Hi, our next product is a low-profile digital steering servo for 1/10 drift cars. The buyers are indoor tracks that run rental fleets, mend the cars themselves and pay for every repair. Their bench must be able to open it with hand tools and change worn gears without soldering. We'd make 3,000 a year, and each should cost us under €60 to build.

At 7.4 V it must give 1.77 N·m for a second at stall, turn 60° in 0.07 s unloaded, and hold 0.45 N·m for long spells. The steering link can pull sideways with 88 N on a 20 mm horn. It steers 60° each way, with no more than 1° of free play when new, and must survive being turned too far by hand. The receiver gives 4.8 to 7.4 V with 6 A peaks, and pulses of 1 to 2 ms at up to 333 Hz. Tracks are dusty but dry. People tug on the lead, so allow for 100 N.

It drops into the standard servo bay: 42 × 21 mm for the body, open below the ears for the lead, with M3 screws in collars for 4.7 mm holes on 48.5 × 10 mm. Stay under 38 mm from the floor to the tip of the output, and under 65 g. The output sits on the centre line, at most 10 mm from one end of the body, with the usual 25-tooth, 5.9 mm spline and an M3 horn screw. The plug is the usual three-way one for 0.64 mm pins at 2.54 mm. We mill, turn and assemble here, and have suppliers for sheet metal, die casting, moulding, rubber, gear cutting, heat treatment, plating, labels, printed parts and electronics.

# The design

**What the steering asks for**

60° in 0.07 s is 857°/s, or 143 rpm. The hard case is a stall with the link pulling: 1.77 N·m and 88 N on the spline together. The steady case is heat, in a body about the size of a matchbox. Repair adds a third demand: the gears must lift out while the wiring stays in place.

**1. A short coreless motor, standing upright**

I choose a bought brushed coreless motor, 16 mm across and 15 mm long, for 29,000 rpm and 14.6 mN·m at 6 A. A brushless motor has no brushes to wear, but it needs six power switches and rotor sensing where this one needs four switches. The €60 aim decides for brushes.

Standing, the can takes 15 mm of height and drives spur gears directly. Lying down, it takes 16 mm and needs a crown gear. The finished servo is 34.2 mm tall, so the 38 mm limit would allow a can only 3.8 mm longer.

**2. Four stages, folded back over the motor**

29,000 / 143 rpm asks for about 203:1. With 3:1 in the last stage, two more stages would need 8.2:1 each. Even from a nine-tooth pinion of module 0.3, that is a 74-tooth wheel about 22 mm across, in an 18 mm room. So there are four stages:

| Stage | Teeth | Module | Centres |
|---|---|---|---|
| 1 | 9:48 | 0.3 | 8.55 mm |
| 2 | 13:44 | 0.3 | 8.55 mm |
| 3 | 12:45 | 0.3 | 8.55 mm |
| 4 | 13:39 | 0.4 | 10.4 mm |

Laid out in a row, they put the motor 36 mm from the output. The output is 9.1 mm from one end of a 40.6 mm case, so only 31.5 mm remains. The first three stages each total 57 teeth, so their centres are equal and the train can fold. Gears 1 and 3 share the centre pin, and gear 2 turns directly above the motor. The motor is then 18.95 mm from the output, which leaves room beside it for the board. One module for three stages also serves the cost aim.

**3. A post over the motor pinion**

Gear 2 needs a pin where the motor shaft already is. A post rises from the deck over the motor pinion and carries a 1.5 mm dowel. Its front is hollowed so that the first wheel can reach the pinion. The second wheel is shaped like a hat and stands over the post, with 0.2 mm of air all round.

**4. Teeth for the stall**

The last mesh carries 1.77 N·m / 7.8 mm = 227 N. On a 3.3 mm face of module 0.4, with a form factor of about 0.31, that is some 550 MPa at the root. Brass would yield, so all gears are case-hardened 16MnCr5.

A pinion cut in one piece with its wheel leaves the hob no run-out. Each compound gear is therefore two pieces: the pinion's teeth are turned down at one end and pressed into a broached hole of the same form, so the teeth carry the torque.

**5. The output between two ball bearings**

The tooth force is 227 / cos 20° = 242 N, 1.6 mm above the middle of the lower bearing. The link pulls 11.6 mm above it, and the bearings are 6.95 mm apart.

- Upper, 6 × 10 × 2.5: (242 × 1.6 + 88 × 11.6) / 6.95 = about 202 N, against a static rating of 218 N.
- Lower, 5 × 11 × 3: 242 × 5.35 / 6.95 + 88 × 4.6 / 6.95 = about 245 N, against 282 N.

The lower bearing sits inside the output gear, on a boss of the middle case, so it shares the gear's height. The boss's 5 mm neck sees 245 N × 1.5 mm / 11.1 mm³ = 33 MPa, and its wider foot about as much.

The centre pin turns with gear 3 in two identical bronze bushes. Gears 1 and 2 run greased on hardened pins.

**6. Stops and position sensor**

A lug on the output gear meets the ends of an arc in the top case at ±95°. It reaches out to 6.9 mm, inside the roots of the wheel's teeth at 7.1 mm, so the hob can pass. Its nearly square end lands on 1.35 × 1.6 mm, some 2.1 mm²; a round end at 6.7 mm would land on half of that and dent the alloy. The potentiometer under the output has 220° of track, so the stops act before its ends do. A contactless sensor would not wear, but it costs more and would sit close to the motor's magnet. A nylon key links the potentiometer to the gear with air above its shaft, so a push on the output goes into the bearing.

**7. An aluminium case that cools the motor**

Holding takes up to 1.5 A. The winding is 7.4 V / 6 A = 1.23 Ω, so it gives off up to 2.8 W when cold, and more as it warms. A moulded case would be cheaper but would keep that heat in. Die casting needs three tools for 3,000 a year, and the seats would still need milling. I mill three pieces from 6061-T6. The middle one holds the can in a cradle round about a third of its girth, with heat paste.

**8. Board, wires and sealing**

The board lies beside the motor, below the potentiometer. A controller reads the pulses and drives a four-switch bridge. It cuts each drive pulse at 6 A, falls back to 1.5 A after one second of stall, and stops at 80 °C. At full stall the winding heats by an estimated 60 K a second, still to be tested.

Motor and sensor wires lie in loops under the board, so it can be laid beside the case with its wires on. The three lead wires pass through a rubber grommet trapped in the lower seam. An O-ring keeps dust off the upper bearing. The seams are spigoted without gaskets, since the track is dry.

**Making**

- Case pieces: milled and anodised. The gear-side seats of the top and the middle piece are each cut in one set-up, which keeps the gear axes in line.
- Gears: turned, bored or broached, hobbed and hardened. The output gear is also milled, ground at its seats and nickel plated.
- Bushes: turned phosphor bronze.
- Sensor key: moulded PA6. Grommet: compression-moulded NBR.
- Badge and insulator: die-cut PC film.
- Board: FR4.
- Bought: motor, potentiometer, bearings, pins, O-ring, screws, wires, marker sleeve, plug.

**Assembly**

1. Press bushes and side pin into the case, pinions into wheels, and key and lower bearing into the output gear. Bond the motor pinion and centre pin.
2. Solder the eight wires on the bench, with the lead bonded into its grommet.
3. Fit motor, potentiometer, board and grommet from below.
4. Slide gear 1 under the post. Add gear 2, the output gear, then gear 3 with its pin.
5. Add the upper bearing, O-ring, top case, and the cover with its insulator.
6. Drive four M2 × 20 screws from below; each has 4.3 mm of thread in the top case. Then stick on the badge and fit marker sleeve and plug.

To change gears 1 to 3 or the output gear, take out those four screws, hold the cover in place and lift the top case. Nothing is unsoldered. The motor pinion is bonded to its shaft and is changed with the motor, which also means lifting out the gears and unsoldering two wires.

**Check against the brief**

- Stall torque 1.77 N·m for a second: missed on paper. Cold, 13.9 mN·m behind lead and bridge × 203 × 0.64 = 1.8 N·m, and the efficiency of 0.64 is assumed and still to be tested. But 60 K × 0.39 % = 23 % more resistance in the winding leaves 1.8 / 1.23 = about 1.5 N·m at the end of the second. A longer, stronger motor has to be worked out, with its height and mass.
- 60° in 0.07 s: missed on paper. The ratio gives just 0.07 s at the motor's rated speed, with nothing spare for starting or drag. Within 6 A, more speed costs stall torque, which is already short when warm: may the time, the torque or the 6 A give way?
- Holding 0.45 N·m: to be tested. At 1.4 A, 3.4 mN·m × 203 × 0.64 = 0.44 N·m would fall short, so the controller allows 1.5 A: 3.65 mN·m × 203 × 0.64 = 0.47 N·m, with 2.8 W in the cold winding. That needs an efficiency of at least 0.61, so torque and heat are both still to be tested.
- 88 N at the horn: missed on paper for a link 2 mm above the middle of the spline. With the link level with the middle of the spline, the upper bearing has only 8 % spare on its static rating. A link 2 mm higher makes 228 N and exceeds it, and so can a crash. The upper bearing must be a larger one, and its room in the top case has to be worked out.
- Travel of 60° each way: met, with stops at ±95°.
- Turned too far by hand: to be tested. A stall against the stop presses the lug with 1.77 N·m / 5.5 mm = 320 N on 2.1 mm² of the top case, some 150 MPa; on the 1 mm² of a round end it would be some 330 MPa. The alloy yields at about 275 MPa in tension, so the stop dents from 1.77 × 275 / 150 = 3.2 N·m, or 160 N at the end of a 20 mm horn. The wall behind it is at least 3.1 mm thick in the line of the push; if only the width of the contact carried the load, it would bend with 320 N × 1.1 mm / 2.16 mm³ = 163 MPa. How hard a hand pushes through a road wheel is still to be measured.
- Free play of 1°: estimated at 0.5°; to be tested.
- Supply and pulses: to be tested with the board.
- Lead pull of 100 N: missed on paper. The grommet's inner flange takes about 6.9 MPa, which is high for rubber. A hard clamp on the wires, taller than the opening, must replace this flange and bear on the wall; its grip and room have to be worked out.
- Bay, spline, plug and output position: met. Body 40.6 × 20 mm for 42 × 21 mm, 4.7 mm holes on 48.5 × 10 mm, output 9.1 mm from the end (at most 10 mm), 25 teeth on 5.9 mm with an M3 thread, plug for 0.64 mm pins at 2.54 mm.
- Height under 38 mm: met, 34.2 mm.
- Mass under 65 g: estimated at 52 to 62 g; to be weighed.
- Gear change without soldering: missed for the motor pinion, which comes with a new motor; met for the other gears, with a 1.5 mm hex key for the four case screws. The motor's wires need a plug for 1.5 A lasting and 6 A peaks in place of solder; its room under the board has to be worked out.
- Dust: to be tested, as the seams have no gaskets.
- €60: not costed yet; milling times and suppliers' prices have to be added up before release. The brushed motor, the shared module, the standard bearings and pins and the repeated bush serve it.

Brushes, potentiometer track and the steel-on-steel bores of gears 1 and 2 are the wear points. Their life, and that of the teeth under repeated stalls, needs an endurance run before release.

The model below doesn't have the wire clamp, the motor plug, the stronger motor and the larger upper bearing yet. All four must be in it before release, and I need your answer on speed. The torque and heat at the holding current must also be tested before release.

design.py (build123d, millimetres) builds the pieces and their assembly, and ends with product, the parts list, where each made piece names the folder of its shop programs. Its other words: bodies: what moves as one, the first standing still; joins: how the copies of a body hold; joints: a tree, each at 0 in the pose drawn; stops: copies that meet at the end of a range; couples: gears, screws, belts and cables; cables: drawn only; order: each copy with the way it comes from, and how far; show: about six seconds of the product at work; part_of: the larger machine; in_place: wound, tied or threaded where it sits; yearly: how many are made in a year; spec: the ratings, loads, sizes and flows of such a product; drives: what moves each axis; tools: tool points with their payload. Part 1 of 2:

FILE: design.py
"""Low-profile digital steering servo: coreless motor, four spur stages, milled aluminium case."""

import math

from build123d import *


# The gear deck is the upper seam of the case. Heights named _Z are measured from it, unless they say otherwise.
GEAR_DECK = 17.8  # above the floor
COVER_H = 3.2  # lower seam above the floor
END_PLAY, HEAD_PLAY = 0.05, 0.1  # between the thrust faces of a stack, and above it
RUNNING_PLAY = 0.035  # of the first and second pinion on their pins; 0.03 is left in the wheel. Sized before hardening, not honed
BOND_GAP = 0.025  # for retaining compound
BEARING_PRESS, PIN_PRESS, SLIP = 0.01, 0.006, 0.005  # seats of bearings (N7 round a ring that turns) and of ground pins
LEAD_IN = 0.3

# Case, outside
CASE_W, CASE_L, CASE_CORNER = 20, 40.6, 1.2
EDGE = 0.3
SEAM_EDGE = 0.2
EAR_L, EAR_R, EAR_EDGE = 53.8, 1.8, 0.2
EAR_Z, EAR_T = 2.7, 2.5
MOUNT_PITCH, MOUNT_D, MOUNT_GAP = (10, 48.5), 4.7, 3.3  # standard servo bay, M3 screws in collars
SHELF_Z, LEDGE_Z, ROOF_Z, RING_Z = 8.2, 10.2, 11.8, 12.4
FACET = 3.2  # legs of the facets at the corners of the shelf
ROOF_X, ROOF_EDGE = 9.05, 0.45
ROOF_FOOT = [(3.8, -15.6), (ROOF_X, -8.8), (ROOF_X, 18.4), (8.25, 19.3)]  # right half, on the shelf
ROOF_RIM = [(3.8, -12.5), (ROOF_X, -7.25), (ROOF_X, 16.9), (8.45, 17.5)]  # right half, under the chamfer
LEDGE_FOOT, LEDGE_TOP = (-4.1, 17.6), (-0.4, 15.9)  # ends of the side ledges at the wall of the roof
LEDGE_SKEW, LEDGE_EDGE = 0.7, 0.25  # each end is shorter by the skew at the outer edge
RING_D, RING_EDGE, RING_HOLE = 12, 0.4, 6.4
SCALLOPS, SCALLOP_D, SCALLOP_DEPTH = 6, 2.2, 0.4
BADGE_OUTLINE = [(3, -10.7), (7, -6.9), (7, 2.8)]  # right half of the pocket
BADGE_R, BADGE_DEPTH, BADGE_EDGE, BADGE_T, BADGE_GAP = 0.9, 0.4, 0.25, 0.3, 0.15

# Gear train, 203:1: module, teeth of the pinion, teeth of the wheel, and shift (pinion outward, wheel inward)
STAGE_1, STAGE_2, STAGE_3 = (0.3, 9, 48, 0.5), (0.3, 13, 44, 0.5), (0.3, 12, 45, 0.5)  # no module under 0.3
STAGE_4 = (0.4, 13, 39, 0.4)
# Backlash at the output: 0.2 degrees in the teeth, 0.5 with the play of pins and bushes
BACKLASH, MOTOR_BACKLASH = 0.008, 0.04  # off each tooth; more off the first wheel, as the motor's pilot is bored from the other side
PRESSURE_ANGLE = 20


def centres(stage):
    return stage[0] * (stage[1] + stage[2]) / 2


def ratio(stage):
    return stage[2] / stage[1]


def pinion_of(stage):
    return stage[0], stage[1], stage[3]


def wheel_of(stage):
    return stage[0], stage[2], -stage[3]


def tip_d(module, teeth, shift):
    return module * (teeth + 2 + 2 * shift)


def stub_d(module, teeth, shift):
    """A pinion's teeth are turned down to this where they are pressed into its wheel."""
    return module * (teeth + 2 * shift)


OUTPUT_Y = 11.2
CENTRE_Y = OUTPUT_Y - centres(STAGE_4)
SIDE_Y = CENTRE_Y - centres(STAGE_3)
MOTOR_Y = CENTRE_Y - centres(STAGE_1)

# Gears on their pins
# The centre pin is fast in the third gear and turns in a bronze bush at each end, with 43 and 60 MPa at stall; the first gear rides on it.
# The side pin stands still in its post; the second pinion round it has a rim of 1.2 tooth heights.
CENTRE_PIN, CENTRE_PIN_Z = (1.995, 12), -1.6  # 2 g6
SIDE_PIN_HOLE, SIDE_PIN_Z = 1.5, 2.55
SIDE_PIN = (SIDE_PIN_HOLE + PIN_PRESS, 8)  # 1.5 m6, ISO 8734
PIN_SEAT_Z, PIN_SINK = 10.7, 0.15  # floor of their holes in the top case, and lead-in
BUSH_D, BUSH_L, BUSH_FLANGE_D, BUSH_FLANGE_T, BUSH_EDGE = 3.5, 1.9, 4.4, 0.3, 0.2
BUSH_BORE, BUSH_PRESS = 2.01, 0.025  # pressed in on a sizing mandrel, which keeps the bore
GEAR_1_Z, WHEEL_1_T, PINION_1_L, WHEEL_1_PILOT = BUSH_FLANGE_T, 0.8, 2.45, 3.6
GEAR_1_SLIDE = 0.4  # it comes down beside the post and slides under its nose
WHEEL_2_Z, WHEEL_2_T, WHEEL_2_PILOT = 1.5, 1, 3.3
HAT_D, HAT_BORE, HAT_H, HAT_T = 8.4, 6.8, 4.65, 1.7
PINION_3_Z, PINION_3_L, STUB_3_L = GEAR_1_Z + PINION_1_L + END_PLAY, 5.65, 2.05
WHEEL_3_Z, WHEEL_3_T, WHEEL_3_PILOT = PINION_3_Z + PINION_3_L - STUB_3_L, 2, 4.8
BUSH_Z = PINION_3_Z + PINION_3_L + HEAD_PLAY
GEAR_CEILING_Z = BUSH_Z + BUSH_FLANGE_T
PINION_2_Z = WHEEL_2_Z + HAT_H - HAT_T
PINION_2_L = GEAR_CEILING_Z - HEAD_PLAY - PINION_2_Z
MOTOR_PINION_Z, MOTOR_PINION_L, MOTOR_PINION_D = -0.5, 1.8, 3.5  # its tips are turned down to a land of 0.1
GEAR_EDGE = 0.1
STUB_PRESS = 0.012  # it closes the bore of the pinion by 0.005; the teeth carry the torque

# Output
SPLINE_D, SPLINE_TEETH, SPLINE_L, SPLINE_END_Z = 5.9, 25, 3.85, 16.4  # 25T servo spline with an M3 horn screw
SPLINE_DEPTH, SPLINE_EDGE, SPLINE_LEAD = 0.3, 0.45, 0.9
CHIP_GROOVE_D, CHIP_GROOVE_W = 5.2, 0.5  # run-out of the broach, in the mouth of the case
HORN_THREAD, HORN_TAP_DRILL, HORN_THREAD_L, HORN_HOLE_L, HORN_SINK = 3, 2.5, 5.5, 6.5, 3.3
OUTPUT_Z, OUTPUT_T, HUB_D, SKIRT_D = 2.85, 3.3, 6.6, 13.4
TIP_EDGE = 0.3  # under the teeth of the wheel: the first pinion passes here when it rises in its end play
UPPER_BEARING, UPPER_BEARING_Z = (6, 10, 2.5), 8.6  # MR106, static rating 218 N; up to 202 N at stall, with the pull of the link
UPPER_SEAT_Z = UPPER_BEARING_Z + UPPER_BEARING[2] + HEAD_PLAY
LOWER_BEARING, LOWER_BEARING_Z = (5, 11, 3), 1.4  # 685 open (618/5; the shielded one is wider), static rating 282 N; up to 245 N at stall, with the pull of the link
RELIEF_D, RELIEF_H = 9.4, 0.3  # keeps the gear off the inner ring
O_RING, O_RING_SEAT_D, O_RING_SEAT_Z, O_RING_LEAD = (6, 0.8), 7.3, 12.05, 0.2  # squeezed by 19 %
LUG_W, LUG_TOP_Z, LUG_FILLET = 2.4, 8.1, 1.6  # the stop on top of the wheel
LUG_REACH, LUG_CORNER = 6.9, 0.7  # inside the roots of the teeth, for the hob; it lands on 2.1 mm2, with 150 MPa at stall
TRAVEL, STOP_ARC_R, STOP_ARC_Z, STOP_CORNER = 95, 7.1, 8.4, 0.7
KEY_L, KEY_W, KEY_H, KEY_SOCKET_H = 4.6, 3, 2.2, 2.55  # key and floor stand clear of the sensor's shaft, so the bearing takes the thrust
KEY_PRESS, TAB_PRESS = 0.1, 0.05  # the squeeze of the socket closes the slot further, so the moulding has no play
KEY_Z = LOWER_BEARING_Z + LOWER_BEARING[2] + RELIEF_H + KEY_SOCKET_H - KEY_H

# Case, inside
WALL, ROOM_CORNER, ROOM_R = 1, 5.2, 1.6
LIP_W, LIP_H, LIP_PLAY, SPIGOT_PLAY = 0.8, 0.8, 0.04, 0.025  # play of the cover's lip, and of the lip that keeps the bushes in line
GEAR_ROOM_Z, GEAR_GAP = 6.5, 0.3
PINION_ROOM_D = 6.6
SCREW_PITCH, SCREW_D, SCREW_L, SCREW_HOLE, SCREW_TAP_DRILL = (15.6, 36.2), 2, 20, 2.2, 1.6
SCREW_THREAD_L, SCREW_HOLE_L, SCREW_SEAT, SCREW_SEAT_R = 5, 5.7, 2.1, 2
DECK_T = 1.7
POST_D, POST_Z, POST_NOSE_D, POST_BORE, POST_BORE_Z = 6.4, PINION_2_Z - END_PLAY, 3.1, 3.9, 1.6
POST_R = 0.8
PILOT_BORE, PILOT_L, PILOT_EDGE = 4.01, 1.4, 0.2  # it takes the nose of the motor and sets the first mesh
BOSS_SHOULDER_D, BOSS_FLAT, BOSS_BORE = 6.2, 2.6, 2.8  # the flat lets the first wheel pass
CRADLE_L, BAY_W = 8, 16.8
COVER_FLOOR, INSULATOR_T, INSULATOR_GAP = 0.8, 0.125, 0.3
PROPS = [(2.4, 5.6), (13.2, 16)]  # from y to y, on both sides: the lip of the cover rises to the board and keeps it on its ledges
LIP_EDGE_END_Y = 0.2  # the lead-in of the lip ends before the props
SMALL_SCREW_D, SMALL_SCREW_L, SMALL_SCREW_HOLE, SMALL_TAP_DRILL = 1.6, 3, 1.8, 1.25
MOTOR_SEAT_D, MOTOR_SEAT_DEPTH = 3.5, 0.5

# Motor, potentiometer and board
VOLTS, STALL_AMPS = 7.4, 6
MOTOR_D, MOTOR_L, MOTOR_PLAY, MOTOR_NOSE = 16, 15, 0.1, (4, 1)
MOTOR_SHAFT_D, MOTOR_SHAFT_L, MOTOR_SCREW_PITCH, MOTOR_THREAD_L = 1.5, 3, 11, 2.6
MOTOR_FLAT = 1.3  # across the flat of the shaft, which drives the pinion; the pinion stops on its end
TAG_PITCH, TAG_W, TAG_T, TAG_REACH, TAG_DROP = 6, 1.2, 0.3, 8.3, 14.2
POT_Z, POT_PAD_Y, POT_BODY, POT_PILOT = -3.5, 4, (10, 11, 4), (4.5, 1.2)
POT_SCREW_PITCH, POT_EAR_W, POT_EAR_T, POT_PLAY = 13.5, 3.2, 0.6, 0.05
POT_SHAFT_D, POT_TAB_T, POT_TAB_L, POT_PIN_PITCH, POT_PIN_L, POT_PIN_DROP = 2.5, 1.2, 2.1, 2, 1.2, 3
POT_SHAFT_L = 8.25  # from the mounting face to the shoulder of the tab
BOARD_T, BOARD_TOP_Z, BOARD_NEAR_Y, BOARD_GAP = 0.8, -10, 1.2, 0.15
BOARD_Z = GEAR_DECK + BOARD_TOP_Z - BOARD_T  # underside, above the floor
LEAD_PADS, MOTOR_PADS, POT_PADS = (2.4, 13.8), (4.2, 5.2), (POT_PIN_PITCH, 2.4)  # x and y of the right-hand hole

# Lead and plug
WIRE_D, MOTOR_WIRE_D, POT_WIRE_D = 1.4, 1, 0.6
POT_BEND, POT_LOOP = 1.9, (0.72, 8.2, 1.4)  # service loop: y of the way down past the board, y of the turn, z of the lower run
MOTOR_BEND, MOTOR_LOOP, MOTOR_LOOP_Z = 3.4, (5.9, 12.4), (1.55, 2.65)  # service loops: greatest x and y, and the z of each
NOTCH_W, NOTCH_H, GROMMET_SQUEEZE = 5.6, 2.6, 0.15
# Strain relief: the grommet grips the wires and is bonded to them over its length; its inner flange bears on the wall, too weakly for 100 N
GROMMET_SLOT = (4, 1.3)
GROMMET_W, GROMMET_H, GROMMET_IN, GROMMET_OUT, GROMMET_TAPER, GROMMET_R = 7, 4.2, 1.2, 3, 6, 0.6
PLUG_W, PLUG_T, PLUG_L, PLUG_PITCH, PLUG_EDGE = 7.7, 2.6, 13.6, 2.54, 0.5  # JR servo plug for 0.64 mm square pins
PLUG_COLLAR, PLUG_CAVITY, PLUG_MOUTH, PLUG_PIN = (8.8, 3.8, 3), 1.8, 1, 0.64
CONTACT_L, CONTACT_W = 9, 1.5
PLUG_AT, PLUG_HEADING = (-79.3, -17.3), 47  # middle of its back, and the way that the wires leave it
SLEEVE_D, SLEEVE_L = 2.3, 2.9
# Middle wire outside the case: x, y, z, distance to its neighbours, and their roll about it
LEAD_WAY = [(0, 24, COVER_H, WIRE_D, 0), (0.4, 32.5, 3.1, WIRE_D, 10), (0.2, 40.5, 3, WIRE_D, 75), (-2.5, 45.4, 3, WIRE_D, 105),
            (-10.5, 45.7, 3, WIRE_D, 80), (-18.6, 41.8, 3, WIRE_D, 30), (-27.7, 35.7, 3, WIRE_D, 12), (-38.3, 28.4, 3, WIRE_D, 5),
            (-48.8, 19.8, 3, WIRE_D, 0), (-58.8, 9.1, 3, WIRE_D, 0), (-66.3, -0.6, 3, 1.85, 0), (-70.6, -7.5, 2.8, 1.9, 0),
            (-74.2, -11.8, 2, 2, 0)]
SLEEVE_ROW = 10

UP = (Align.CENTER, Align.CENTER, Align.MIN)
DOWN = (Align.CENTER, Align.CENTER, Align.MAX)
MIDDLE_H = GEAR_DECK - COVER_H


def level(z):
    return Plane.XY.offset(z)


def both_halves(points):
    return points + [(-x, y) for x, y in reversed(points)]


def drilled(d, depth):
    """A blind hole along +z, with the point of a 140 degree drill."""
    with BuildPart(mode=Mode.PRIVATE) as hole:
        with BuildSketch(Plane.XZ):
            Polygon((0, 0), (d / 2, 0), (d / 2, depth), (0, depth + d / 2 * math.tan(math.radians(20))), align=None)
        revolve(axis=Axis.Z)
    return hole.part


# Outlines that the pieces of the case share

def case_outline():
    with BuildSketch() as outline:
        Rectangle(CASE_W, CASE_L)
        chamfer(outline.vertices(), CASE_CORNER)
    return outline.sketch


def room_corners(inset=0.0):
    """Right half of the room inside the walls; its corners are cut off for the case screws."""
    x, y = CASE_W / 2 - WALL - inset, CASE_L / 2 - WALL - inset
    cut = ROOM_CORNER - inset * (2 - math.sqrt(2))
    return [(x - cut, -y), (x, cut - y), (x, y - cut), (x - cut, y)]


def rounded_outline(half, radius):
    with BuildSketch() as outline:
        Polygon(*both_halves(half), align=None)
        fillet(outline.vertices(), radius)
    return outline.sketch


def room_outline(inset=0.0):
    return rounded_outline(room_corners(inset), ROOM_R)


def ear_outline():
    with BuildSketch() as outline:
        RectangleRounded(CASE_W, EAR_L, EAR_R)
        with GridLocations(*MOUNT_PITCH, 2, 2):
            Circle(MOUNT_D / 2, mode=Mode.SUBTRACT)
        with GridLocations(MOUNT_PITCH[0], EAR_L, 2, 2):
            Rectangle(MOUNT_GAP, EAR_L - MOUNT_PITCH[1], mode=Mode.SUBTRACT)
    return outline.sketch


def ledge_corners(z):
    """The right-hand ledge at the height z; it starts inside the roof."""
    share = (z - SHELF_Z) / (LEDGE_Z - SHELF_Z)
    near, far = (foot + share * (top - foot) for foot, top in zip(LEDGE_FOOT, LEDGE_TOP))
    inner = 2 * ROOF_X - CASE_W / 2
    return [(inner, near - LEDGE_SKEW), (CASE_W / 2, near + LEDGE_SKEW), (CASE_W / 2, far - LEDGE_SKEW), (inner, far + LEDGE_SKEW)]


def gear_room_outline():
    with BuildSketch() as room:
        add(room_outline())
        with Locations((0, OUTPUT_Y)):
            Circle(tip_d(*wheel_of(STAGE_4)) / 2 + GEAR_GAP)
    return room.sketch


def upper_room_outline():
    """Under the roof, round the third wheel and the second pinion."""
    with BuildSketch() as room:
        with Locations((0, CENTRE_Y)):
            Circle(tip_d(*wheel_of(STAGE_3)) / 2 + GEAR_GAP)
        with Locations((0, SIDE_Y)):
            Circle(PINION_ROOM_D / 2)
    return room.sketch


def stop_arc_outline():
    """The way of the lug about the output; its two ends are the stops."""
    with BuildSketch() as arc:
        Circle(STOP_ARC_R)
        ends = [Rot(0, 0, way * TRAVEL) * Pos(-way * LUG_W / 2, 2 * STOP_ARC_R) for way in (1, -1)]
        apex = (0, -LUG_W / 2 / math.sin(math.radians(TRAVEL)))
        left, right = ((end.position.X, end.position.Y) for end in ends)
        Polygon(apex, left, (left[0], -2 * STOP_ARC_R), (right[0], -2 * STOP_ARC_R), right, align=None, mode=Mode.SUBTRACT)
        fillet([v for v in arc.vertices() if abs(v.X) > LUG_W], STOP_CORNER)
    return arc.sketch


def post_outline():
    """The post over the motor pinion; its front is hollowed for the first wheel, all but the nose that carries the pin."""
    with BuildSketch() as post:
        with Locations((0, SIDE_Y)):
            Circle(POST_D / 2)
        with Locations((0, CENTRE_Y)):
            Circle(tip_d(*wheel_of(STAGE_1)) / 2 + GEAR_GAP, mode=Mode.SUBTRACT)
        with Locations((0, SIDE_Y)):
            Circle(POST_NOSE_D / 2)
        fillet([v for v in post.vertices() if 0.5 < abs(v.X) < POST_NOSE_D / 2], POST_R)
    return post.sketch


def boss_shoulder_outline():
    """Under the inner ring of the lower bearing."""
    with BuildSketch() as shoulder:
        with Locations((0, OUTPUT_Y)):
            Circle(BOSS_SHOULDER_D / 2)
        with Locations((0, OUTPUT_Y - BOSS_FLAT)):
            Rectangle(BOSS_SHOULDER_D, BOSS_SHOULDER_D, align=(Align.CENTER, Align.MAX), mode=Mode.SUBTRACT)
    return shoulder.sketch


def motor_bay_outline():
    return rounded_outline(room_corners()[:2] + [(CASE_W / 2 - WALL, MOTOR_Y - CRADLE_L / 2)], ROOM_R)


def middle_bay_outline():
    return rounded_outline([(BAY_W / 2, MOTOR_Y + CRADLE_L / 2), (BAY_W / 2, POT_PAD_Y)], ROOM_R)


def board_bay_outline(width):
    (side, corner), end = room_corners()[2:]
    return rounded_outline([(width / 2, MOTOR_Y + CRADLE_L / 2), (width / 2, corner + side - width / 2), end], ROOM_R)


def cover_room_outline():
    """The pocket of the cover, carried out to the wall behind the grommet."""
    with BuildSketch() as room:
        add(room_outline(LIP_PLAY + LIP_W))
        with Locations((0, CASE_L / 2 - WALL - ROOM_CORNER / 2)):
            RectangleRounded(GROMMET_W + 2 * ROOM_R, ROOM_CORNER, ROOM_R)
    return room.sketch


def bands(*spans):
    """Strips across the case, each from y to y."""
    with BuildSketch() as strips:
        for near, far in spans:
            with Locations((0, near)):
                Rectangle(CASE_W, far - near, align=(Align.CENTER, Align.MIN))
    return strips.sketch


# Case

def ledges():
    """Along both sides of the roof, with a ramp at each end."""
    with BuildPart() as ledge:
        for z in (SHELF_Z - 3 * EDGE, LEDGE_Z):
            with BuildSketch(level(z)):
                Polygon(*ledge_corners(z), align=None)
        loft(ruled=True)
        chamfer(ledge.faces().sort_by(Axis.X)[-1].edges().sort_by(Axis.Z)[1:], LEDGE_EDGE)
        mirror(about=Plane.YZ)
    return ledge.part


def make_top_case():
    """Origin on the gear deck."""
    with BuildPart() as case:
        with BuildSketch():
            add(case_outline())
        extrude(amount=SHELF_Z)
        chamfer(case.edges().group_by(Axis.Z)[-1], EDGE)
        chamfer(case.edges().group_by(Axis.Z)[0], SEAM_EDGE)
        for side in (1, -1):
            facet = Plane((side * (CASE_W / 2 - FACET), -CASE_L / 2, SHELF_Z), z_dir=(side, -1, math.sqrt(2)))
            split(bisect_by=facet, keep=Keep.BOTTOM)

        with BuildPart(mode=Mode.PRIVATE) as ears:
            with BuildSketch(level(EAR_Z)):
                add(ear_outline())
            extrude(amount=EAR_T)
            chamfer(ears.edges().group_by(Axis.Z)[-1], EAR_EDGE)
        add(ears.part)

        # The roof over the gears, with its sloping nose and back
        for z, half in ((SHELF_Z, ROOF_FOOT), (ROOF_Z - ROOF_EDGE, ROOF_RIM)):
            with BuildSketch(level(z)):
                Polygon(*both_halves(half), align=None)
        loft(ruled=True)
        with BuildSketch(level(ROOF_Z - ROOF_EDGE)):
            Polygon(*both_halves(ROOF_RIM), align=None)
        extrude(amount=ROOF_EDGE, taper=45)

        add(ledges())

        with BuildSketch(Plane.XZ.offset(-OUTPUT_Y)):
            Polygon((0, ROOF_Z - ROOF_EDGE), (RING_D / 2, ROOF_Z - ROOF_EDGE), (RING_D / 2, RING_Z - RING_EDGE),
                    (RING_D / 2 - RING_EDGE, RING_Z), (0, RING_Z), align=None)
        revolve(axis=Axis((0, OUTPUT_Y, 0), (0, 0, 1)))
        with Locations((0, OUTPUT_Y, RING_Z)), PolarLocations(RING_D / 2, SCALLOPS, 90):
            Cylinder(SCALLOP_D / 2, SCALLOP_DEPTH, align=DOWN, mode=Mode.SUBTRACT)

        with BuildSketch(level(ROOF_Z)):
            add(rounded_outline(BADGE_OUTLINE, BADGE_R))
        extrude(amount=-BADGE_DEPTH, mode=Mode.SUBTRACT)
        chamfer(case.faces().filter_by(Plane.XY).filter_by_position(Axis.Z, ROOF_Z - 0.01, ROOF_Z + 0.01).sort_by(SortBy.AREA)[-1]
                .inner_wires().sort_by(Axis.Y)[0].edges(), BADGE_EDGE)

        # Room for the gears
        extrude(gear_room_outline(), amount=GEAR_ROOM_Z, mode=Mode.SUBTRACT)
        extrude(upper_room_outline(), amount=GEAR_CEILING_Z, mode=Mode.SUBTRACT)
        with BuildSketch(), Locations((0, OUTPUT_Y)):
            add(stop_arc_outline())
        extrude(amount=STOP_ARC_Z, mode=Mode.SUBTRACT)

        # Seats of bearing, O-ring, bush and side pin
        with Locations((0, OUTPUT_Y)):
            Cylinder(UPPER_BEARING[1] / 2, UPPER_SEAT_Z, align=UP, mode=Mode.SUBTRACT)
            Cylinder(O_RING_SEAT_D / 2, O_RING_SEAT_Z, align=UP, mode=Mode.SUBTRACT)
            Cylinder(RING_HOLE / 2, RING_Z, align=UP, mode=Mode.SUBTRACT)
        with Locations((0, OUTPUT_Y, UPPER_SEAT_Z)):
            Cone(O_RING_SEAT_D / 2 + O_RING_LEAD, O_RING_SEAT_D / 2, O_RING_LEAD, align=UP, mode=Mode.SUBTRACT)
        with Locations((0, OUTPUT_Y, STOP_ARC_Z)):
            Cone(UPPER_BEARING[1] / 2 + LEAD_IN, UPPER_BEARING[1] / 2, LEAD_IN, arc_size=180, align=(Align.CENTER, Align.MIN, Align.MIN), mode=Mode.SUBTRACT)
        for y, d in ((CENTRE_Y, BUSH_D), (SIDE_Y, SIDE_PIN[0] + SLIP)):
            with Locations((0, y, GEAR_CEILING_Z)):
                Cone(d / 2 + PIN_SINK, d / 2, PIN_SINK, align=UP, mode=Mode.SUBTRACT)
                Cylinder(d / 2, PIN_SEAT_Z - GEAR_CEILING_Z, align=UP, mode=Mode.SUBTRACT)
        with GridLocations(*SCREW_PITCH, 2, 2):
            Cylinder(SCREW_D / 2, SCREW_THREAD_L, align=UP, mode=Mode.SUBTRACT)
            add(drilled(SCREW_TAP_DRILL, SCREW_HOLE_L), mode=Mode.SUBTRACT)
    return case.part


def make_middle_case():
    """Origin on the gear deck."""
    with BuildPart() as case:
        with BuildSketch():
            add(case_outline())
        extrude(amount=-MIDDLE_H)
        chamfer(case.edges().filter_by(Plane.XY), SEAM_EDGE)
        with BuildSketch():
            add(room_outline(SPIGOT_PLAY))
        extrude(amount=LIP_H)
        chamfer(case.edges().group_by(Axis.Z)[-1], LEAD_IN)
        with BuildSketch():
            add(room_outline(SPIGOT_PLAY + LIP_W))
        extrude(amount=LIP_H, mode=Mode.SUBTRACT)

        # Boss for the lower bearing, post for the side pin
        extrude(boss_shoulder_outline(), amount=LOWER_BEARING_Z)
        with Locations((0, OUTPUT_Y)):
            Cylinder(LOWER_BEARING[0] / 2, LOWER_BEARING_Z + LOWER_BEARING[2], align=UP)
        chamfer(case.edges().group_by(Axis.Z)[-1], LEAD_IN)
        with BuildSketch():
            add(post_outline())
        extrude(amount=POST_Z)

        # From below: seat of the cover's lip, seat of the board, bays, and the cradle of the motor
        with BuildSketch(level(-MIDDLE_H)):
            add(room_outline())
        extrude(amount=LIP_H + LEAD_IN, mode=Mode.SUBTRACT)
        with BuildSketch(level(-MIDDLE_H)):
            add(board_bay_outline(CASE_W - 2 * WALL))
        extrude(amount=MIDDLE_H + BOARD_TOP_Z, mode=Mode.SUBTRACT)
        with BuildSketch(level(-MIDDLE_H)):
            add(board_bay_outline(BAY_W))
        extrude(amount=MIDDLE_H + POT_Z, mode=Mode.SUBTRACT)
        with BuildSketch(level(-MIDDLE_H)):
            add(motor_bay_outline())
            add(middle_bay_outline())
            with Locations((0, MOTOR_Y)):
                Circle((MOTOR_D + MOTOR_PLAY) / 2)
        extrude(amount=MIDDLE_H - DECK_T, mode=Mode.SUBTRACT)
        with Locations((0, CASE_L / 2, -MIDDLE_H)):
            Box(NOTCH_W, 4 * WALL, NOTCH_H, mode=Mode.SUBTRACT)

        with Locations((0, MOTOR_Y, -DECK_T)):
            Cylinder(POST_BORE / 2, DECK_T + POST_BORE_Z, align=UP, mode=Mode.SUBTRACT)
            Cylinder(PILOT_BORE / 2, PILOT_L, align=UP, mode=Mode.SUBTRACT)
            Cone(PILOT_BORE / 2 + PILOT_EDGE, PILOT_BORE / 2, PILOT_EDGE, align=UP, mode=Mode.SUBTRACT)
        with Locations((0, MOTOR_Y)), GridLocations(MOTOR_SCREW_PITCH, 0, 2, 1):
            CounterBoreHole(SMALL_SCREW_HOLE / 2, MOTOR_SEAT_D / 2, MOTOR_SEAT_DEPTH, DECK_T)
        with Locations((0, OUTPUT_Y, POT_Z)):
            Cylinder((POT_PILOT[0] + POT_PLAY) / 2, POT_PILOT[1] + LEAD_IN, align=UP, mode=Mode.SUBTRACT)
            Hole(BOSS_BORE / 2)
            with GridLocations(POT_SCREW_PITCH, 0, 2, 1):
                Cylinder(SMALL_SCREW_D / 2, -POT_Z, align=UP, mode=Mode.SUBTRACT)
        for d, y, mouth, floor in ((BUSH_D, CENTRE_Y, 0, -DECK_T), (SIDE_PIN_HOLE, SIDE_Y, POST_Z, SIDE_PIN_Z)):
            with Locations((0, y, mouth)):
                CounterSinkHole(d / 2, d / 2 + PIN_SINK, mouth - floor, 90)
        with GridLocations(*SCREW_PITCH, 2, 2):
            Hole(SCREW_HOLE / 2)
    return case.part


def screw_seat_outline():
    """The notch for the head of the far right screw; it is open to the corner."""
    with BuildSketch() as seat:
        with Locations((SCREW_PITCH[0] / 2 - SCREW_SEAT_R, SCREW_PITCH[1] / 2 - SCREW_SEAT_R)):
            RectangleRounded(4 * SCREW_SEAT_R, 4 * SCREW_SEAT_R, SCREW_SEAT_R, align=Align.MIN)
    return seat.sketch


def make_bottom_cover():
    """Origin under its middle."""
    with BuildPart() as cover:
        with BuildSketch():
            add(case_outline())
        extrude(amount=COVER_H)
        chamfer(cover.edges().group_by(Axis.Z)[0], EDGE)
        chamfer(cover.edges().group_by(Axis.Z)[-1], SEAM_EDGE)
        with BuildSketch(level(COVER_H)):
            add(room_outline(LIP_PLAY))
        extrude(amount=LIP_H)
        chamfer(cover.edges().group_by(Axis.Z)[-1], LEAD_IN)
        with BuildSketch(level(COVER_H)):
            add(room_outline(LIP_PLAY))
            add(bands((LIP_EDGE_END_Y, CASE_L / 2)), mode=Mode.INTERSECT)
        extrude(amount=LIP_H)

        with BuildPart(mode=Mode.PRIVATE) as props:
            with BuildSketch(level(COVER_H)):
                add(room_outline(LIP_PLAY))
            extrude(amount=BOARD_Z - END_PLAY - COVER_H)
            chamfer(props.edges().group_by(Axis.Z)[-1], LEAD_IN)
            extrude(bands(*PROPS), amount=BOARD_Z, mode=Mode.INTERSECT)
        add(props.part)

        with BuildSketch(level(COVER_FLOOR)):
            add(cover_room_outline())
        extrude(amount=BOARD_Z, mode=Mode.SUBTRACT)
        with Locations((0, CASE_L / 2, COVER_H)):
            Box(NOTCH_W, 4 * WALL, NOTCH_H, mode=Mode.SUBTRACT)
        with BuildSketch():
            add(screw_seat_outline())
            mirror(about=Plane.YZ)
            mirror(about=Plane.XZ)
        extrude(amount=SCREW_SEAT, mode=Mode.SUBTRACT)
        with GridLocations(*SCREW_PITCH, 2, 2):
            Hole(SCREW_HOLE / 2)
    return cover.part


def badge_outline():
    with BuildSketch() as outline:
        add(rounded_outline(BADGE_OUTLINE, BADGE_R))
        offset(amount=-BADGE_GAP)
    return outline.sketch


def make_badge():
    with BuildPart() as badge:
        extrude(badge_outline(), amount=BADGE_T)
    return badge.part


def insulator_outline():
    return room_outline(LIP_PLAY + LIP_W + INSULATOR_GAP)


def make_insulator():
    with BuildPart() as sheet:
        extrude(insulator_outline(), amount=INSULATOR_T)
    return sheet.part


def make_pin_bush():
    """Origin on its thrust face."""
    with BuildPart() as bush:
        Cylinder((BUSH_D + BUSH_PRESS) / 2, BUSH_L, align=UP)
        chamfer(bush.edges().group_by(Axis.Z)[-1], BUSH_EDGE)
        Cylinder(BUSH_FLANGE_D / 2, BUSH_FLANGE_T, align=UP)
        with Locations(Plane.XY.rotated((180, 0, 0))):
            CounterSinkHole(BUSH_BORE / 2, BUSH_BORE / 2 + GEAR_EDGE, counter_sink_angle=90)
    return bush.part


# Gears

def toothed(module, teeth, shift, thinning=BACKLASH, outer=None, root=None):
    """Involute teeth, the first on +x; outer and root are diameters that cut them short."""
    alpha = math.radians(PRESSURE_ANGLE)
    base = module * teeth / 2 * math.cos(alpha)
    high = (outer or tip_d(module, teeth, shift)) / 2
    low = (root or module * (teeth - 2.5 + 2 * shift)) / 2
    start = max(low, base)
    thickness = module * (math.pi / 2 + 2 * shift * math.tan(alpha)) - thinning

    def point(radius, side, tooth=0):
        roll = math.acos(base / max(radius, base))
        half = thickness / (module * teeth) + math.tan(alpha) - alpha - math.tan(roll) + roll
        turn = 2 * math.pi * tooth / teeth + side * half
        return radius * math.cos(turn), radius * math.sin(turn)

    with BuildLine() as tooth:
        for side in (-1, 1):
            ThreePointArc(*(point(r, side) for r in (start, (start + high) / 2, high)))
            if start > low:
                Line(point(low, side), point(start, side))
        RadiusArc(point(high, -1), point(high, 1), -high)
        RadiusArc(point(low, 1), point(low, -1, tooth=1), -low)
    with BuildSketch() as gear:
        make_face([place * edge for place in PolarLocations(0, teeth) for edge in tooth.edges()])
    return gear.sketch


def socket_outline(stage, pilot):
    """The broached hole of a wheel; the stub teeth of that stage's pinion are pressed into it and centre it on their tips."""
    pinion = pinion_of(stage)
    return toothed(*pinion, thinning=BACKLASH + STUB_PRESS, outer=stub_d(*pinion) - STUB_PRESS, root=pilot)


def make_pinion(stage, bore, length, stub, stub_on_top=False):
    pinion = pinion_of(stage)
    with BuildPart() as gear:
        extrude(toothed(*pinion), amount=length)
        with BuildSketch(level(length - stub if stub_on_top else 0)):
            Circle(tip_d(*pinion))
            Circle(stub_d(*pinion) / 2, mode=Mode.SUBTRACT)
        extrude(amount=stub, mode=Mode.SUBTRACT)
        Hole(bore / 2)
    return gear.part


def motor_shaft_outline(gap=0.0):
    """The end of the motor's shaft, with its flat toward +x."""
    with BuildSketch() as outline:
        Circle((MOTOR_SHAFT_D + gap) / 2)
        with Locations((MOTOR_FLAT - (MOTOR_SHAFT_D - gap) / 2, 0)):
            Rectangle(MOTOR_SHAFT_D, 2 * MOTOR_SHAFT_D, align=(Align.MIN, Align.CENTER), mode=Mode.SUBTRACT)
    return outline.sketch


def make_motor_pinion():
    """It slides on the flatted shaft, so neither its rim nor the motor's bearings take a press."""
    with BuildPart() as gear:
        extrude(toothed(*pinion_of(STAGE_1), outer=MOTOR_PINION_D), amount=MOTOR_PINION_L)
        extrude(motor_shaft_outline(BOND_GAP), amount=MOTOR_PINION_L, mode=Mode.SUBTRACT)
    return gear.part


def make_first_pinion():
    return make_pinion(STAGE_2, CENTRE_PIN[0] + RUNNING_PLAY, PINION_1_L, WHEEL_1_T)


def make_second_pinion():
    return make_pinion(STAGE_3, SIDE_PIN[0] + RUNNING_PLAY, PINION_2_L, HAT_T)


def make_third_pinion():
    return make_pinion(STAGE_4, CENTRE_PIN[0] + BOND_GAP, PINION_3_L, STUB_3_L, stub_on_top=True)


def make_first_wheel():
    with BuildPart() as wheel:
        extrude(toothed(*wheel_of(STAGE_1), thinning=MOTOR_BACKLASH), amount=WHEEL_1_T)
        extrude(socket_outline(STAGE_2, WHEEL_1_PILOT), amount=WHEEL_1_T, mode=Mode.SUBTRACT)
    return wheel.part


def make_second_wheel():
    """Shaped like a hat, to stand over the post."""
    with BuildPart() as wheel:
        Cylinder(HAT_D / 2, HAT_H, align=UP)
        chamfer(wheel.edges().group_by(Axis.Z)[-1], LEAD_IN)
        extrude(toothed(*wheel_of(STAGE_2)), amount=WHEEL_2_T)
        Cylinder(HAT_BORE / 2, HAT_H - HAT_T, align=UP, mode=Mode.SUBTRACT)
        extrude(socket_outline(STAGE_3, WHEEL_2_PILOT), amount=HAT_H, mode=Mode.SUBTRACT)
    return wheel.part


def make_third_wheel():
    with BuildPart() as wheel:
        extrude(toothed(*wheel_of(STAGE_3)), amount=WHEEL_3_T)
        extrude(socket_outline(STAGE_4, WHEEL_3_PILOT), amount=WHEEL_3_T, mode=Mode.SUBTRACT)
    return wheel.part


def spline_outline():
    with BuildSketch() as spline:
        Circle(SPLINE_D / 2)
        with PolarLocations(SPLINE_D / 2 - SPLINE_DEPTH, SPLINE_TEETH):
            Polygon((0, 0), (SPLINE_DEPTH, -SPLINE_DEPTH), (SPLINE_DEPTH, SPLINE_DEPTH), align=None, mode=Mode.SUBTRACT)
    return spline.sketch


def lug_outline():
    """The hub with its stop lug."""
    with BuildSketch() as lug:
        Circle(HUB_D / 2)
        Rectangle(LUG_W, LUG_REACH, align=(Align.CENTER, Align.MIN))
        fillet(lug.vertices().group_by(Axis.Y)[-1], LUG_CORNER)
        fillet([v for v in lug.vertices() if 0 < v.Y < HUB_D / 2 and abs(v.X) < LUG_W], LUG_FILLET)
    return lug.sketch


def make_output_gear():
    """Origin on the underside of the skirt, which holds the lower bearing; the lug points to +y at mid travel."""
    end, hub, wheel = (z - LOWER_BEARING_Z for z in (SPLINE_END_Z, UPPER_BEARING_Z, OUTPUT_Z))
    with BuildPart() as gear:
        Cylinder((UPPER_BEARING[0] - SLIP) / 2, end - SPLINE_L - CHIP_GROOVE_W, align=UP)
        chamfer(gear.edges().group_by(Axis.Z)[-1], GEAR_EDGE)
        Cylinder(CHIP_GROOVE_D / 2, end - SPLINE_L, align=UP)
        with BuildSketch(level(end - SPLINE_L)):
            add(spline_outline())
        extrude(amount=SPLINE_L)
        with BuildSketch(Plane.XZ):
            Polygon((SPLINE_D / 2 - SPLINE_EDGE, end), (SPLINE_D / 2 + SPLINE_EDGE, end - 2 * SPLINE_LEAD), (SPLINE_D / 2 + SPLINE_EDGE, end), align=None)
        revolve(axis=Axis.Z, mode=Mode.SUBTRACT)
        Cylinder(HUB_D / 2, hub, align=UP)
        extrude(lug_outline(), amount=LUG_TOP_Z - LOWER_BEARING_Z)
        Cylinder(SKIRT_D / 2, wheel, align=UP)
        with BuildSketch(level(wheel)):
            add(toothed(*wheel_of(STAGE_4)))
        extrude(amount=OUTPUT_T)
        with BuildSketch(Plane.XZ), Locations((tip_d(*wheel_of(STAGE_4)) / 2, wheel)):
            Polygon((-TIP_EDGE, 0), (TIP_EDGE, 0), (TIP_EDGE, 2 * TIP_EDGE), align=None)
        revolve(axis=Axis.Z, mode=Mode.SUBTRACT)

        with Locations((0, 0, end)):
            CounterSinkHole(HORN_THREAD / 2, HORN_SINK / 2, HORN_THREAD_L, 90)
            add(drilled(HORN_TAP_DRILL, HORN_HOLE_L), rotation=(180, 0, 0), mode=Mode.SUBTRACT)
        Cylinder((LOWER_BEARING[1] - BEARING_PRESS) / 2, LOWER_BEARING[2], align=UP, mode=Mode.SUBTRACT)
        Cone(LOWER_BEARING[1] / 2 + LEAD_IN, LOWER_BEARING[1] / 2, LEAD_IN, align=UP, mode=Mode.SUBTRACT)
        Cylinder(RELIEF_D / 2, LOWER_BEARING[2] + RELIEF_H, align=UP, mode=Mode.SUBTRACT)
        with BuildSketch(level(LOWER_BEARING[2] + RELIEF_H)):
            SlotOverall(KEY_L, KEY_W)
        extrude(amount=KEY_SOCKET_H, mode=Mode.SUBTRACT)
    return gear.part


def make_sensor_key():
    with BuildPart() as key:
        with BuildSketch():
            SlotOverall(KEY_L + KEY_PRESS, KEY_W + KEY_PRESS)
        extrude(amount=KEY_H)
        chamfer(key.edges().group_by(Axis.Z)[-1], LEAD_IN)
        with BuildSketch():
            Rectangle(POT_SHAFT_D, POT_TAB_T - TAB_PRESS)
        extrude(amount=KEY_H, mode=Mode.SUBTRACT)
    return key.part


def make_grommet():
    """Origin on the inner face of the wall; the lead runs along +y."""
    with BuildPart() as grommet:
        with BuildSketch(Plane.XZ):
            RectangleRounded(GROMMET_W, GROMMET_H, GROMMET_R)
        extrude(amount=GROMMET_IN)
        with BuildSketch(Plane.XZ):
            Rectangle(NOTCH_W + 2 * GROMMET_SQUEEZE, NOTCH_H + 2 * GROMMET_SQUEEZE)
        extrude(amount=-WALL)
        with BuildSketch(Plane.XZ.offset(-WALL)):
            RectangleRounded(GROMMET_W, GROMMET_H, GROMMET_R)
        extrude(amount=-GROMMET_OUT, taper=GROMMET_TAPER)
        with BuildSketch(Plane.XZ):
            SlotOverall(*GROMMET_SLOT)
        extrude(amount=WALL + GROMMET_OUT, both=True, mode=Mode.SUBTRACT)
    return grommet.part


def board_outline():
    return rounded_outline([(CASE_W / 2 - WALL - BOARD_GAP, BOARD_NEAR_Y)] + room_corners(BOARD_GAP)[2:], ROOM_R)


def wire_holes():
    """Where the wires are soldered into the board, from left to right, each with the size of its hole."""
    return {"lead": [(k * LEAD_PADS[0], LEAD_PADS[1], 1.0) for k in (-1, 0, 1)],
            "motor": [(k * MOTOR_PADS[0], MOTOR_PADS[1], 0.9) for k in (-1, 1)],
            "sensor": [(k * POT_PADS[0], POT_PADS[1], 0.6) for k in (-1, 0, 1)]}


def make_control_board():
    with BuildPart() as board:
        extrude(board_outline(), amount=BOARD_T)
        for x, y, d in sum(wire_holes().values(), []):
            with Locations((x, y)):
                Hole(d / 2)
    return board.part


# Bought pieces

def make_motor_stator():
    """Can, end cap and the magnet on its bearing sleeve; origin on the front face."""
    r, bore = MOTOR_D / 2, MOTOR_SHAFT_D / 2 + 0.02
    nose_r, nose_h = MOTOR_NOSE[0] / 2, MOTOR_NOSE[1]
    with BuildPart() as stator:
        with BuildSketch(Plane.XZ):
            Polygon((bore, nose_h), (bore, -11.2), (6.2, -11.2), (6.2, -3), (7.2, -3), (7.2, -13.6), (0, -13.6), (0, -MOTOR_L),
                    (r, -MOTOR_L), (r, -EDGE), (r - EDGE, 0), (nose_r, 0), (nose_r, nose_h), align=None)
        revolve(axis=Axis.Z)
        with GridLocations(MOTOR_SCREW_PITCH, 0, 2, 1):
            Hole(SMALL_SCREW_D / 2, MOTOR_THREAD_L)
        with Locations((0, 0, -TAG_DROP)), GridLocations(TAG_PITCH, 0, 2, 1):
            Box(TAG_W, TAG_REACH, TAG_T, align=(Align.CENTER, Align.MIN, Align.CENTER))
    return stator.part


def make_motor_rotor():
    """Shaft, commutator and cup winding."""
    r, shoulder = MOTOR_SHAFT_D / 2, DECK_T + MOTOR_PINION_Z
    with BuildPart() as rotor:
        with BuildSketch(Plane.XZ):
            Polygon((0, shoulder), (0, -13.4), (1.4, -13.4), (1.4, -12.2), (7, -12.2), (7, -3.4), (6.4, -3.4), (6.4, -11.4), (r, -11.4),
                    (r, shoulder), align=None)
        revolve(axis=Axis.Z)
        with BuildSketch(level(shoulder)):
            add(motor_shaft_outline())
        extrude(amount=MOTOR_SHAFT_L - shoulder)
        chamfer(rotor.edges().group_by(Axis.Z)[-1], GEAR_EDGE)
    return rotor.part


def make_potentiometer():
    """Origin on the mounting face."""
    with BuildPart() as body:
        with BuildSketch():
            RectangleRounded(*POT_BODY[:2], 1)
        extrude(amount=-POT_BODY[2])
        with BuildSketch():
            SlotCenterToCenter(POT_SCREW_PITCH, POT_EAR_W)
            with GridLocations(POT_SCREW_PITCH, 0, 2, 1):
                Circle(SMALL_SCREW_HOLE / 2, mode=Mode.SUBTRACT)
        extrude(amount=-POT_EAR_T)
        Cylinder(POT_PILOT[0] / 2, POT_PILOT[1], align=UP)
        with Locations((0, 0, POT_PILOT[1])):
            Cylinder((POT_SHAFT_D + POT_PLAY) / 2, POT_BODY[2], align=DOWN, mode=Mode.SUBTRACT)
        with Locations((0, -POT_BODY[1] / 2, -POT_PIN_DROP)), GridLocations(POT_PIN_PITCH, 0, 3, 1):
            Box(0.8, POT_PIN_L, TAG_T, align=(Align.CENTER, Align.MAX, Align.CENTER))
    return body.part


def make_potentiometer_shaft():
    foot, shoulder = POT_PILOT[1] - POT_BODY[2] + END_PLAY, POT_SHAFT_L
    with BuildPart() as shaft:
        with BuildSketch(level(foot)):
            Circle(POT_SHAFT_D / 2)
        extrude(amount=shoulder - foot)
        with BuildSketch(level(shoulder)):
            Circle(POT_SHAFT_D / 2)
            Rectangle(2 * POT_SHAFT_D, POT_TAB_T, mode=Mode.INTERSECT)
        extrude(amount=POT_TAB_L)
        chamfer(shaft.edges().group_by(Axis.Z)[-1].filter_by(GeomType.LINE), LEAD_IN)
    return shaft.part


def make_ring(bore, outside, height):
    with BuildPart() as ring:
        Cylinder(outside / 2, height, align=UP)
        Hole(bore / 2)
    return ring.part


def make_inner_ring(bore, outside, width):
    return make_ring(bore, bore + (outside - bore) / 4, width)


def make_outer_ring(bore, outside, width):
    """The balls and their cage are drawn as part of it"""
    return make_ring(bore + (outside - bore) / 4 + 0.2, outside, width)


def make_pin(d, length):
    with BuildPart() as pin:
        Cylinder(d / 2, length, align=UP)
        chamfer(pin.edges().filter_by(GeomType.CIRCLE), d / 10)
    return pin.part


def make_o_ring():
    with BuildPart() as ring:
        Torus(sum(O_RING) / 2, O_RING[1] / 2)
    return ring.part


def make_case_screw():
    """ISO 4762 M2."""
    with BuildPart() as screw:
        Cylinder(3.8 / 2, 2, align=UP)
        chamfer(screw.edges().group_by(Axis.Z)[-1], 0.15)
        Cylinder(SCREW_D / 2, SCREW_L, align=DOWN)
        chamfer(screw.edges().group_by(Axis.Z)[0], 0.24)
        with BuildSketch(level(2)):
            RegularPolygon(1.5 / 2, 6, major_radius=False)
        extrude(amount=-1.1, mode=Mode.SUBTRACT)
    return screw.part


def make_small_screw():
    """ISO 7045 M1.6."""
    with BuildPart() as screw:
        Cylinder(3.2 / 2, 1.3, align=UP)
        fillet(screw.edges().group_by(Axis.Z)[-1], 0.7)
        Cylinder(SMALL_SCREW_D / 2, SMALL_SCREW_L, align=DOWN)
        chamfer(screw.edges().group_by(Axis.Z)[0], 0.19)
        with BuildSketch(level(1.3)):
            Rectangle(1.6, 0.4)
            Rectangle(0.4, 1.6)
        extrude(amount=-0.8, mode=Mode.SUBTRACT)
    return screw.part


def make_plug_housing():
    """Origin in the middle of its back; the wires leave along +y."""
    with BuildPart() as plug:
        with BuildSketch(Plane.XZ) as section:
            Rectangle(PLUG_W, PLUG_T)
            chamfer(section.vertices().group_by(Axis.Y)[-1], PLUG_EDGE)
        extrude(amount=PLUG_L)
        Box(*PLUG_COLLAR, align=(Align.CENTER, Align.MAX, Align.CENTER))
        chamfer(plug.edges().filter_by(Axis.Y).filter_by(lambda edge: abs(edge.center().X) > PLUG_W / 2 + 0.1), LEAD_IN)
        for size, depth in ((PLUG_CAVITY, PLUG_L - WALL), (PLUG_MOUTH, PLUG_L)):
            with BuildSketch(Plane.XZ), GridLocations(PLUG_PITCH, 0, 3, 1):
                Rectangle(size, size)
            extrude(amount=depth, mode=Mode.SUBTRACT)
    return plug.part


def make_plug_contact():
    """Origin at the crimp; the socket points to -y."""
    with BuildPart() as contact:
        with BuildSketch(Plane.XZ):
            Rectangle(CONTACT_W, PLUG_CAVITY)
        extrude(amount=CONTACT_L)
        with BuildSketch(Plane.XZ.offset(CONTACT_L)):
            Rectangle(PLUG_PIN, PLUG_PIN)
        extrude(amount=-2 * CONTACT_L / 3, mode=Mode.SUBTRACT)
    return contact.part


# Places

def meshed(turn, teeth, mate, way):
    """How far a mate of so many teeth is turned, which lies in the direction way from a gear that is turned by turn."""
    return (way + 180 - (180 - (way - turn) * teeth) / mate) % (360 / mate)


TURN_3 = meshed(0, STAGE_4[2], STAGE_4[1], -90)
TURN_2 = meshed(TURN_3, STAGE_3[2], STAGE_3[1], -90)
TURN_1 = meshed(TURN_2, STAGE_2[2], STAGE_2[1], 90)
TURN_MOTOR = meshed(TURN_1, STAGE_1[2], STAGE_1[1], -90)


def at(y, z, turn=0, x=0):
    """A place above the gear deck."""
    return Location((x, y, GEAR_DECK + z), (0, 0, turn))


HEAD_DOWN = Rot(180, 0, 0)
PLUG = Location((*PLUG_AT, PLUG_COLLAR[2] / 2), (0, 0, PLUG_HEADING - 90))
CRIMP_Y = CONTACT_L + WALL - PLUG_L

def lead_points(side):
    """A wire outside the case: side 1 is the signal, 0 plus, -1 minus."""
    middle = [Vector(row[:3]) for row in LEAD_WAY] + [PLUG.position]
    points = []
    for k, (*_, spread, roll) in enumerate(LEAD_WAY):
        along = middle[k + 1] - middle[k - 1] if k else Vector(0, 1, 0)
        across = Vector(along.Y, -along.X, 0).normalized()
        points.append(middle[k] + (across * math.cos(math.radians(roll)) - Vector(0, 0, math.sin(math.radians(roll)))) * side * spread)
    return points + [(PLUG * Pos(-side * PLUG_PITCH, y, 0)).position for y in (0.5, CRIMP_Y)]


def lead_way(side):
    """From its hole in the board through the grommet to its contact in the plug."""
    points = lead_points(side)
    into_plug = points[-1] - points[-2]
    ways = [Vector(0, 1, 0)] + [b - a for a, b in zip(points[:-3], points[2:-1])] + [into_plug, into_plug]
    inside = [((side * LEAD_PADS[0], LEAD_PADS[1], BOARD_Z), (0, 0.1, -1)), ((side * WIRE_D, CASE_L / 2 - WALL - GROMMET_IN, COVER_H), (0, 1, 0))]
    return inside + [(tuple(point), tuple(way.normalized())) for point, way in zip(points, ways)]


def motor_way(side, z):
    """From the tag on that side, in a flat loop at the height z, to the hole on the other side of the board."""
    (x, y), (wide, far) = MOTOR_PADS, MOTOR_LOOP
    return [((side * TAG_PITCH / 2, MOTOR_Y + TAG_REACH, GEAR_DECK - DECK_T - TAG_DROP), (0, 1, 0)),
            ((side * wide, far - wide + 1, z), (0, 1, 0)), ((side * (wide - x) / 2, far, z), (-side, 0, 0)),
            ((-side * x, y + MOTOR_BEND, z), (0, -1, 0)), ((-side * x, y, z + MOTOR_BEND), (0, 0, 1)), ((-side * x, y, BOARD_Z), (0, 0, 1))]


def sensor_way(side):
    """From a pin of the potentiometer down between motor and board, and in a loop to its hole in the underside."""
    (down, turn, low), r = POT_LOOP, POT_BEND
    pin_y, pin_z, y = OUTPUT_Y - POT_BODY[1] / 2 - POT_PIN_L, GEAR_DECK + POT_Z - POT_PIN_DROP, POT_PADS[1]
    way = [((pin_y, pin_z), (-1, 0)), ((down, BOARD_Z + BOARD_T), (0, -1)), ((down, low + r), (0, -1)), ((down + r, low), (1, 0)), ((turn, low), (1, 0)),
           ((turn + r, low + r), (0, 1)), ((turn, low + 2 * r), (-1, 0)), ((y + r, low + 2 * r), (-1, 0)), ((y, BOARD_Z), (0, 1))]
    return [((side * POT_PIN_PITCH, *point), (0, *heading)) for point, heading in way]


def sleeve_place():
    point, way = lead_way(1)[2 + SLEEVE_ROW]
    return Location(Plane(point, z_dir=way)) * Pos(0, 0, -SLEEVE_L / 2)


if __name__ == "__main__":
    case_screw, small_screw, bush, contact = make_case_screw(), make_small_screw(), make_pin_bush(), make_plug_contact()
    assembly = Compound(children=[
        at(0, 0) * make_middle_case(),  # Middle case-1
        at(0, 0) * make_top_case(),  # Top case-1
        Location() * make_bottom_cover(),  # Bottom cover-1
        at(0, ROOF_Z - BADGE_DEPTH) * make_badge(),  # Badge-1
        Pos(0, 0, COVER_FLOOR) * make_insulator(),  # Insulator-1
        *[Pos(0, 0, SCREW_SEAT) * place * HEAD_DOWN * case_screw for place in GridLocations(*SCREW_PITCH, 2, 2)],  # Case screw
        at(MOTOR_Y, -DECK_T) * make_motor_stator(),  # Motor stator-1
        at(MOTOR_Y, -DECK_T, TURN_MOTOR) * make_motor_rotor(),  # Motor rotor-1
        at(MOTOR_Y, MOTOR_PINION_Z, TURN_MOTOR) * make_motor_pinion(),  # Motor pinion-1
        *[at(MOTOR_Y, -MOTOR_SEAT_DEPTH, x=side * MOTOR_SCREW_PITCH / 2) * small_screw for side in (-1, 1)],  # Small screw
        at(OUTPUT_Y, POT_Z) * make_potentiometer(),  # Potentiometer-1
        at(OUTPUT_Y, POT_Z) * make_potentiometer_shaft(),  # Potentiometer shaft-1
        *[at(OUTPUT_Y, POT_Z - POT_EAR_T, x=side * POT_SCREW_PITCH / 2) * HEAD_DOWN * small_screw for side in (-1, 1)],  # Small screw
        Pos(0, 0, BOARD_Z) * make_control_board(),  # Control board-1
        at(CENTRE_Y, CENTRE_PIN_Z) * make_pin(*CENTRE_PIN),  # Centre pin-1
        at(SIDE_Y, SIDE_PIN_Z) * make_pin(*SIDE_PIN),  # Side pin-1
        at(CENTRE_Y, BUSH_Z) * bush,  # Pin bush-1
        at(CENTRE_Y, GEAR_1_Z) * HEAD_DOWN * bush,  # Pin bush-2
        at(CENTRE_Y, GEAR_1_Z, TURN_1) * make_first_wheel(),  # First wheel-1
        at(CENTRE_Y, GEAR_1_Z, TURN_1) * make_first_pinion(),  # First pinion-1
        at(SIDE_Y, WHEEL_2_Z, TURN_2) * make_second_wheel(),  # Second wheel-1
        at(SIDE_Y, PINION_2_Z, TURN_2) * make_second_pinion(),  # Second pinion-1
        at(CENTRE_Y, WHEEL_3_Z, TURN_3) * make_third_wheel(),  # Third wheel-1
        at(CENTRE_Y, PINION_3_Z, TURN_3) * make_third_pinion(),  # Third pinion-1
        at(OUTPUT_Y, LOWER_BEARING_Z) * make_output_gear(),  # Output gear-1
        at(OUTPUT_Y, KEY_Z) * make_sensor_key(),  # Sensor key-1
        at(OUTPUT_Y, LOWER_BEARING_Z) * make_inner_ring(*LOWER_BEARING),  # Lower bearing inner ring-1
        at(OUTPUT_Y, LOWER_BEARING_Z) * make_outer_ring(*LOWER_BEARING),  # Lower bearing outer ring-1
        at(OUTPUT_Y, UPPER_BEARING_Z) * make_inner_ring(*UPPER_BEARING),  # Upper bearing inner ring-1
        at(OUTPUT_Y, UPPER_BEARING_Z) * make_outer_ring(*UPPER_BEARING),  # Upper bearing outer ring-1
        at(OUTPUT_Y, O_RING_SEAT_Z - O_RING[1] / 2) * make_o_ring(),  # O-ring-1
        Pos(0, CASE_L / 2 - WALL, COVER_H) * make_grommet(),  # Grommet-1
        PLUG * make_plug_housing(),  # Plug housing-1
        *[PLUG * Pos(side * PLUG_PITCH, CRIMP_Y, 0) * contact for side in (-1, 0, 1)],  # Plug contact
        sleeve_place() * make_ring(WIRE_D, SLEEVE_D, SLEEVE_L),  # Marker sleeve-1
    ])


def made(folder, material, finish):
    return {"folder": folder, "material": material, "finish": finish}


def bought(name, material, finish, grams, **more):
    return {"bought": name, "material": material, "finish": finish, "grams": grams, **more}


def shaft(name, moves, y, **more):
    return {"name": name, "type": "hinge", "on": "case", "moves": moves, "at": [0, y, GEAR_DECK], "axis": [0, 0, 1], **more}


def cable(d, finish, way):
    return {"d": d, "finish": finish, "through": [["case", list(point), list(heading)] for point, heading in way]}


def put(*copies, way=(0, 0, 1), travel=20):
    return {"put": list(copies), "from": list(way), "travel": travel}


BELOW = (0, 0, -1)
CASE_ALLOY, RED = "aluminium 6061-T6", "#c8142d anodised aluminium"
GEAR_STEEL, BUSH_BRONZE, FILM = "case-hardening steel 16MnCr5", "phosphor bronze", "PC"
MOTOR = "coreless DC servo motor 16 x 15, neodymium magnet, flatted shaft 1.5, pilot 4 h7, 7.4 V, 29000 rpm, 14.6 mN m and 6 A at stall"
POTENTIOMETER = "servo potentiometer 5k linear, 220 degrees, flatted shaft 2.5"
LOWER, UPPER = "ball bearing 685 open, C3, 5 x 11 x 3", "ball bearing MR106, 6 x 10 x 2.5"
SERVO_PLUG = "JR servo plug, 3 crimp sockets at 2.54 mm, gold plated, 3 A lasting, 6 A peak"

product = {
    "name": "Low-profile digital steering servo",
    "yearly": 3000,
    "part_of": "1/10 radio-controlled car",
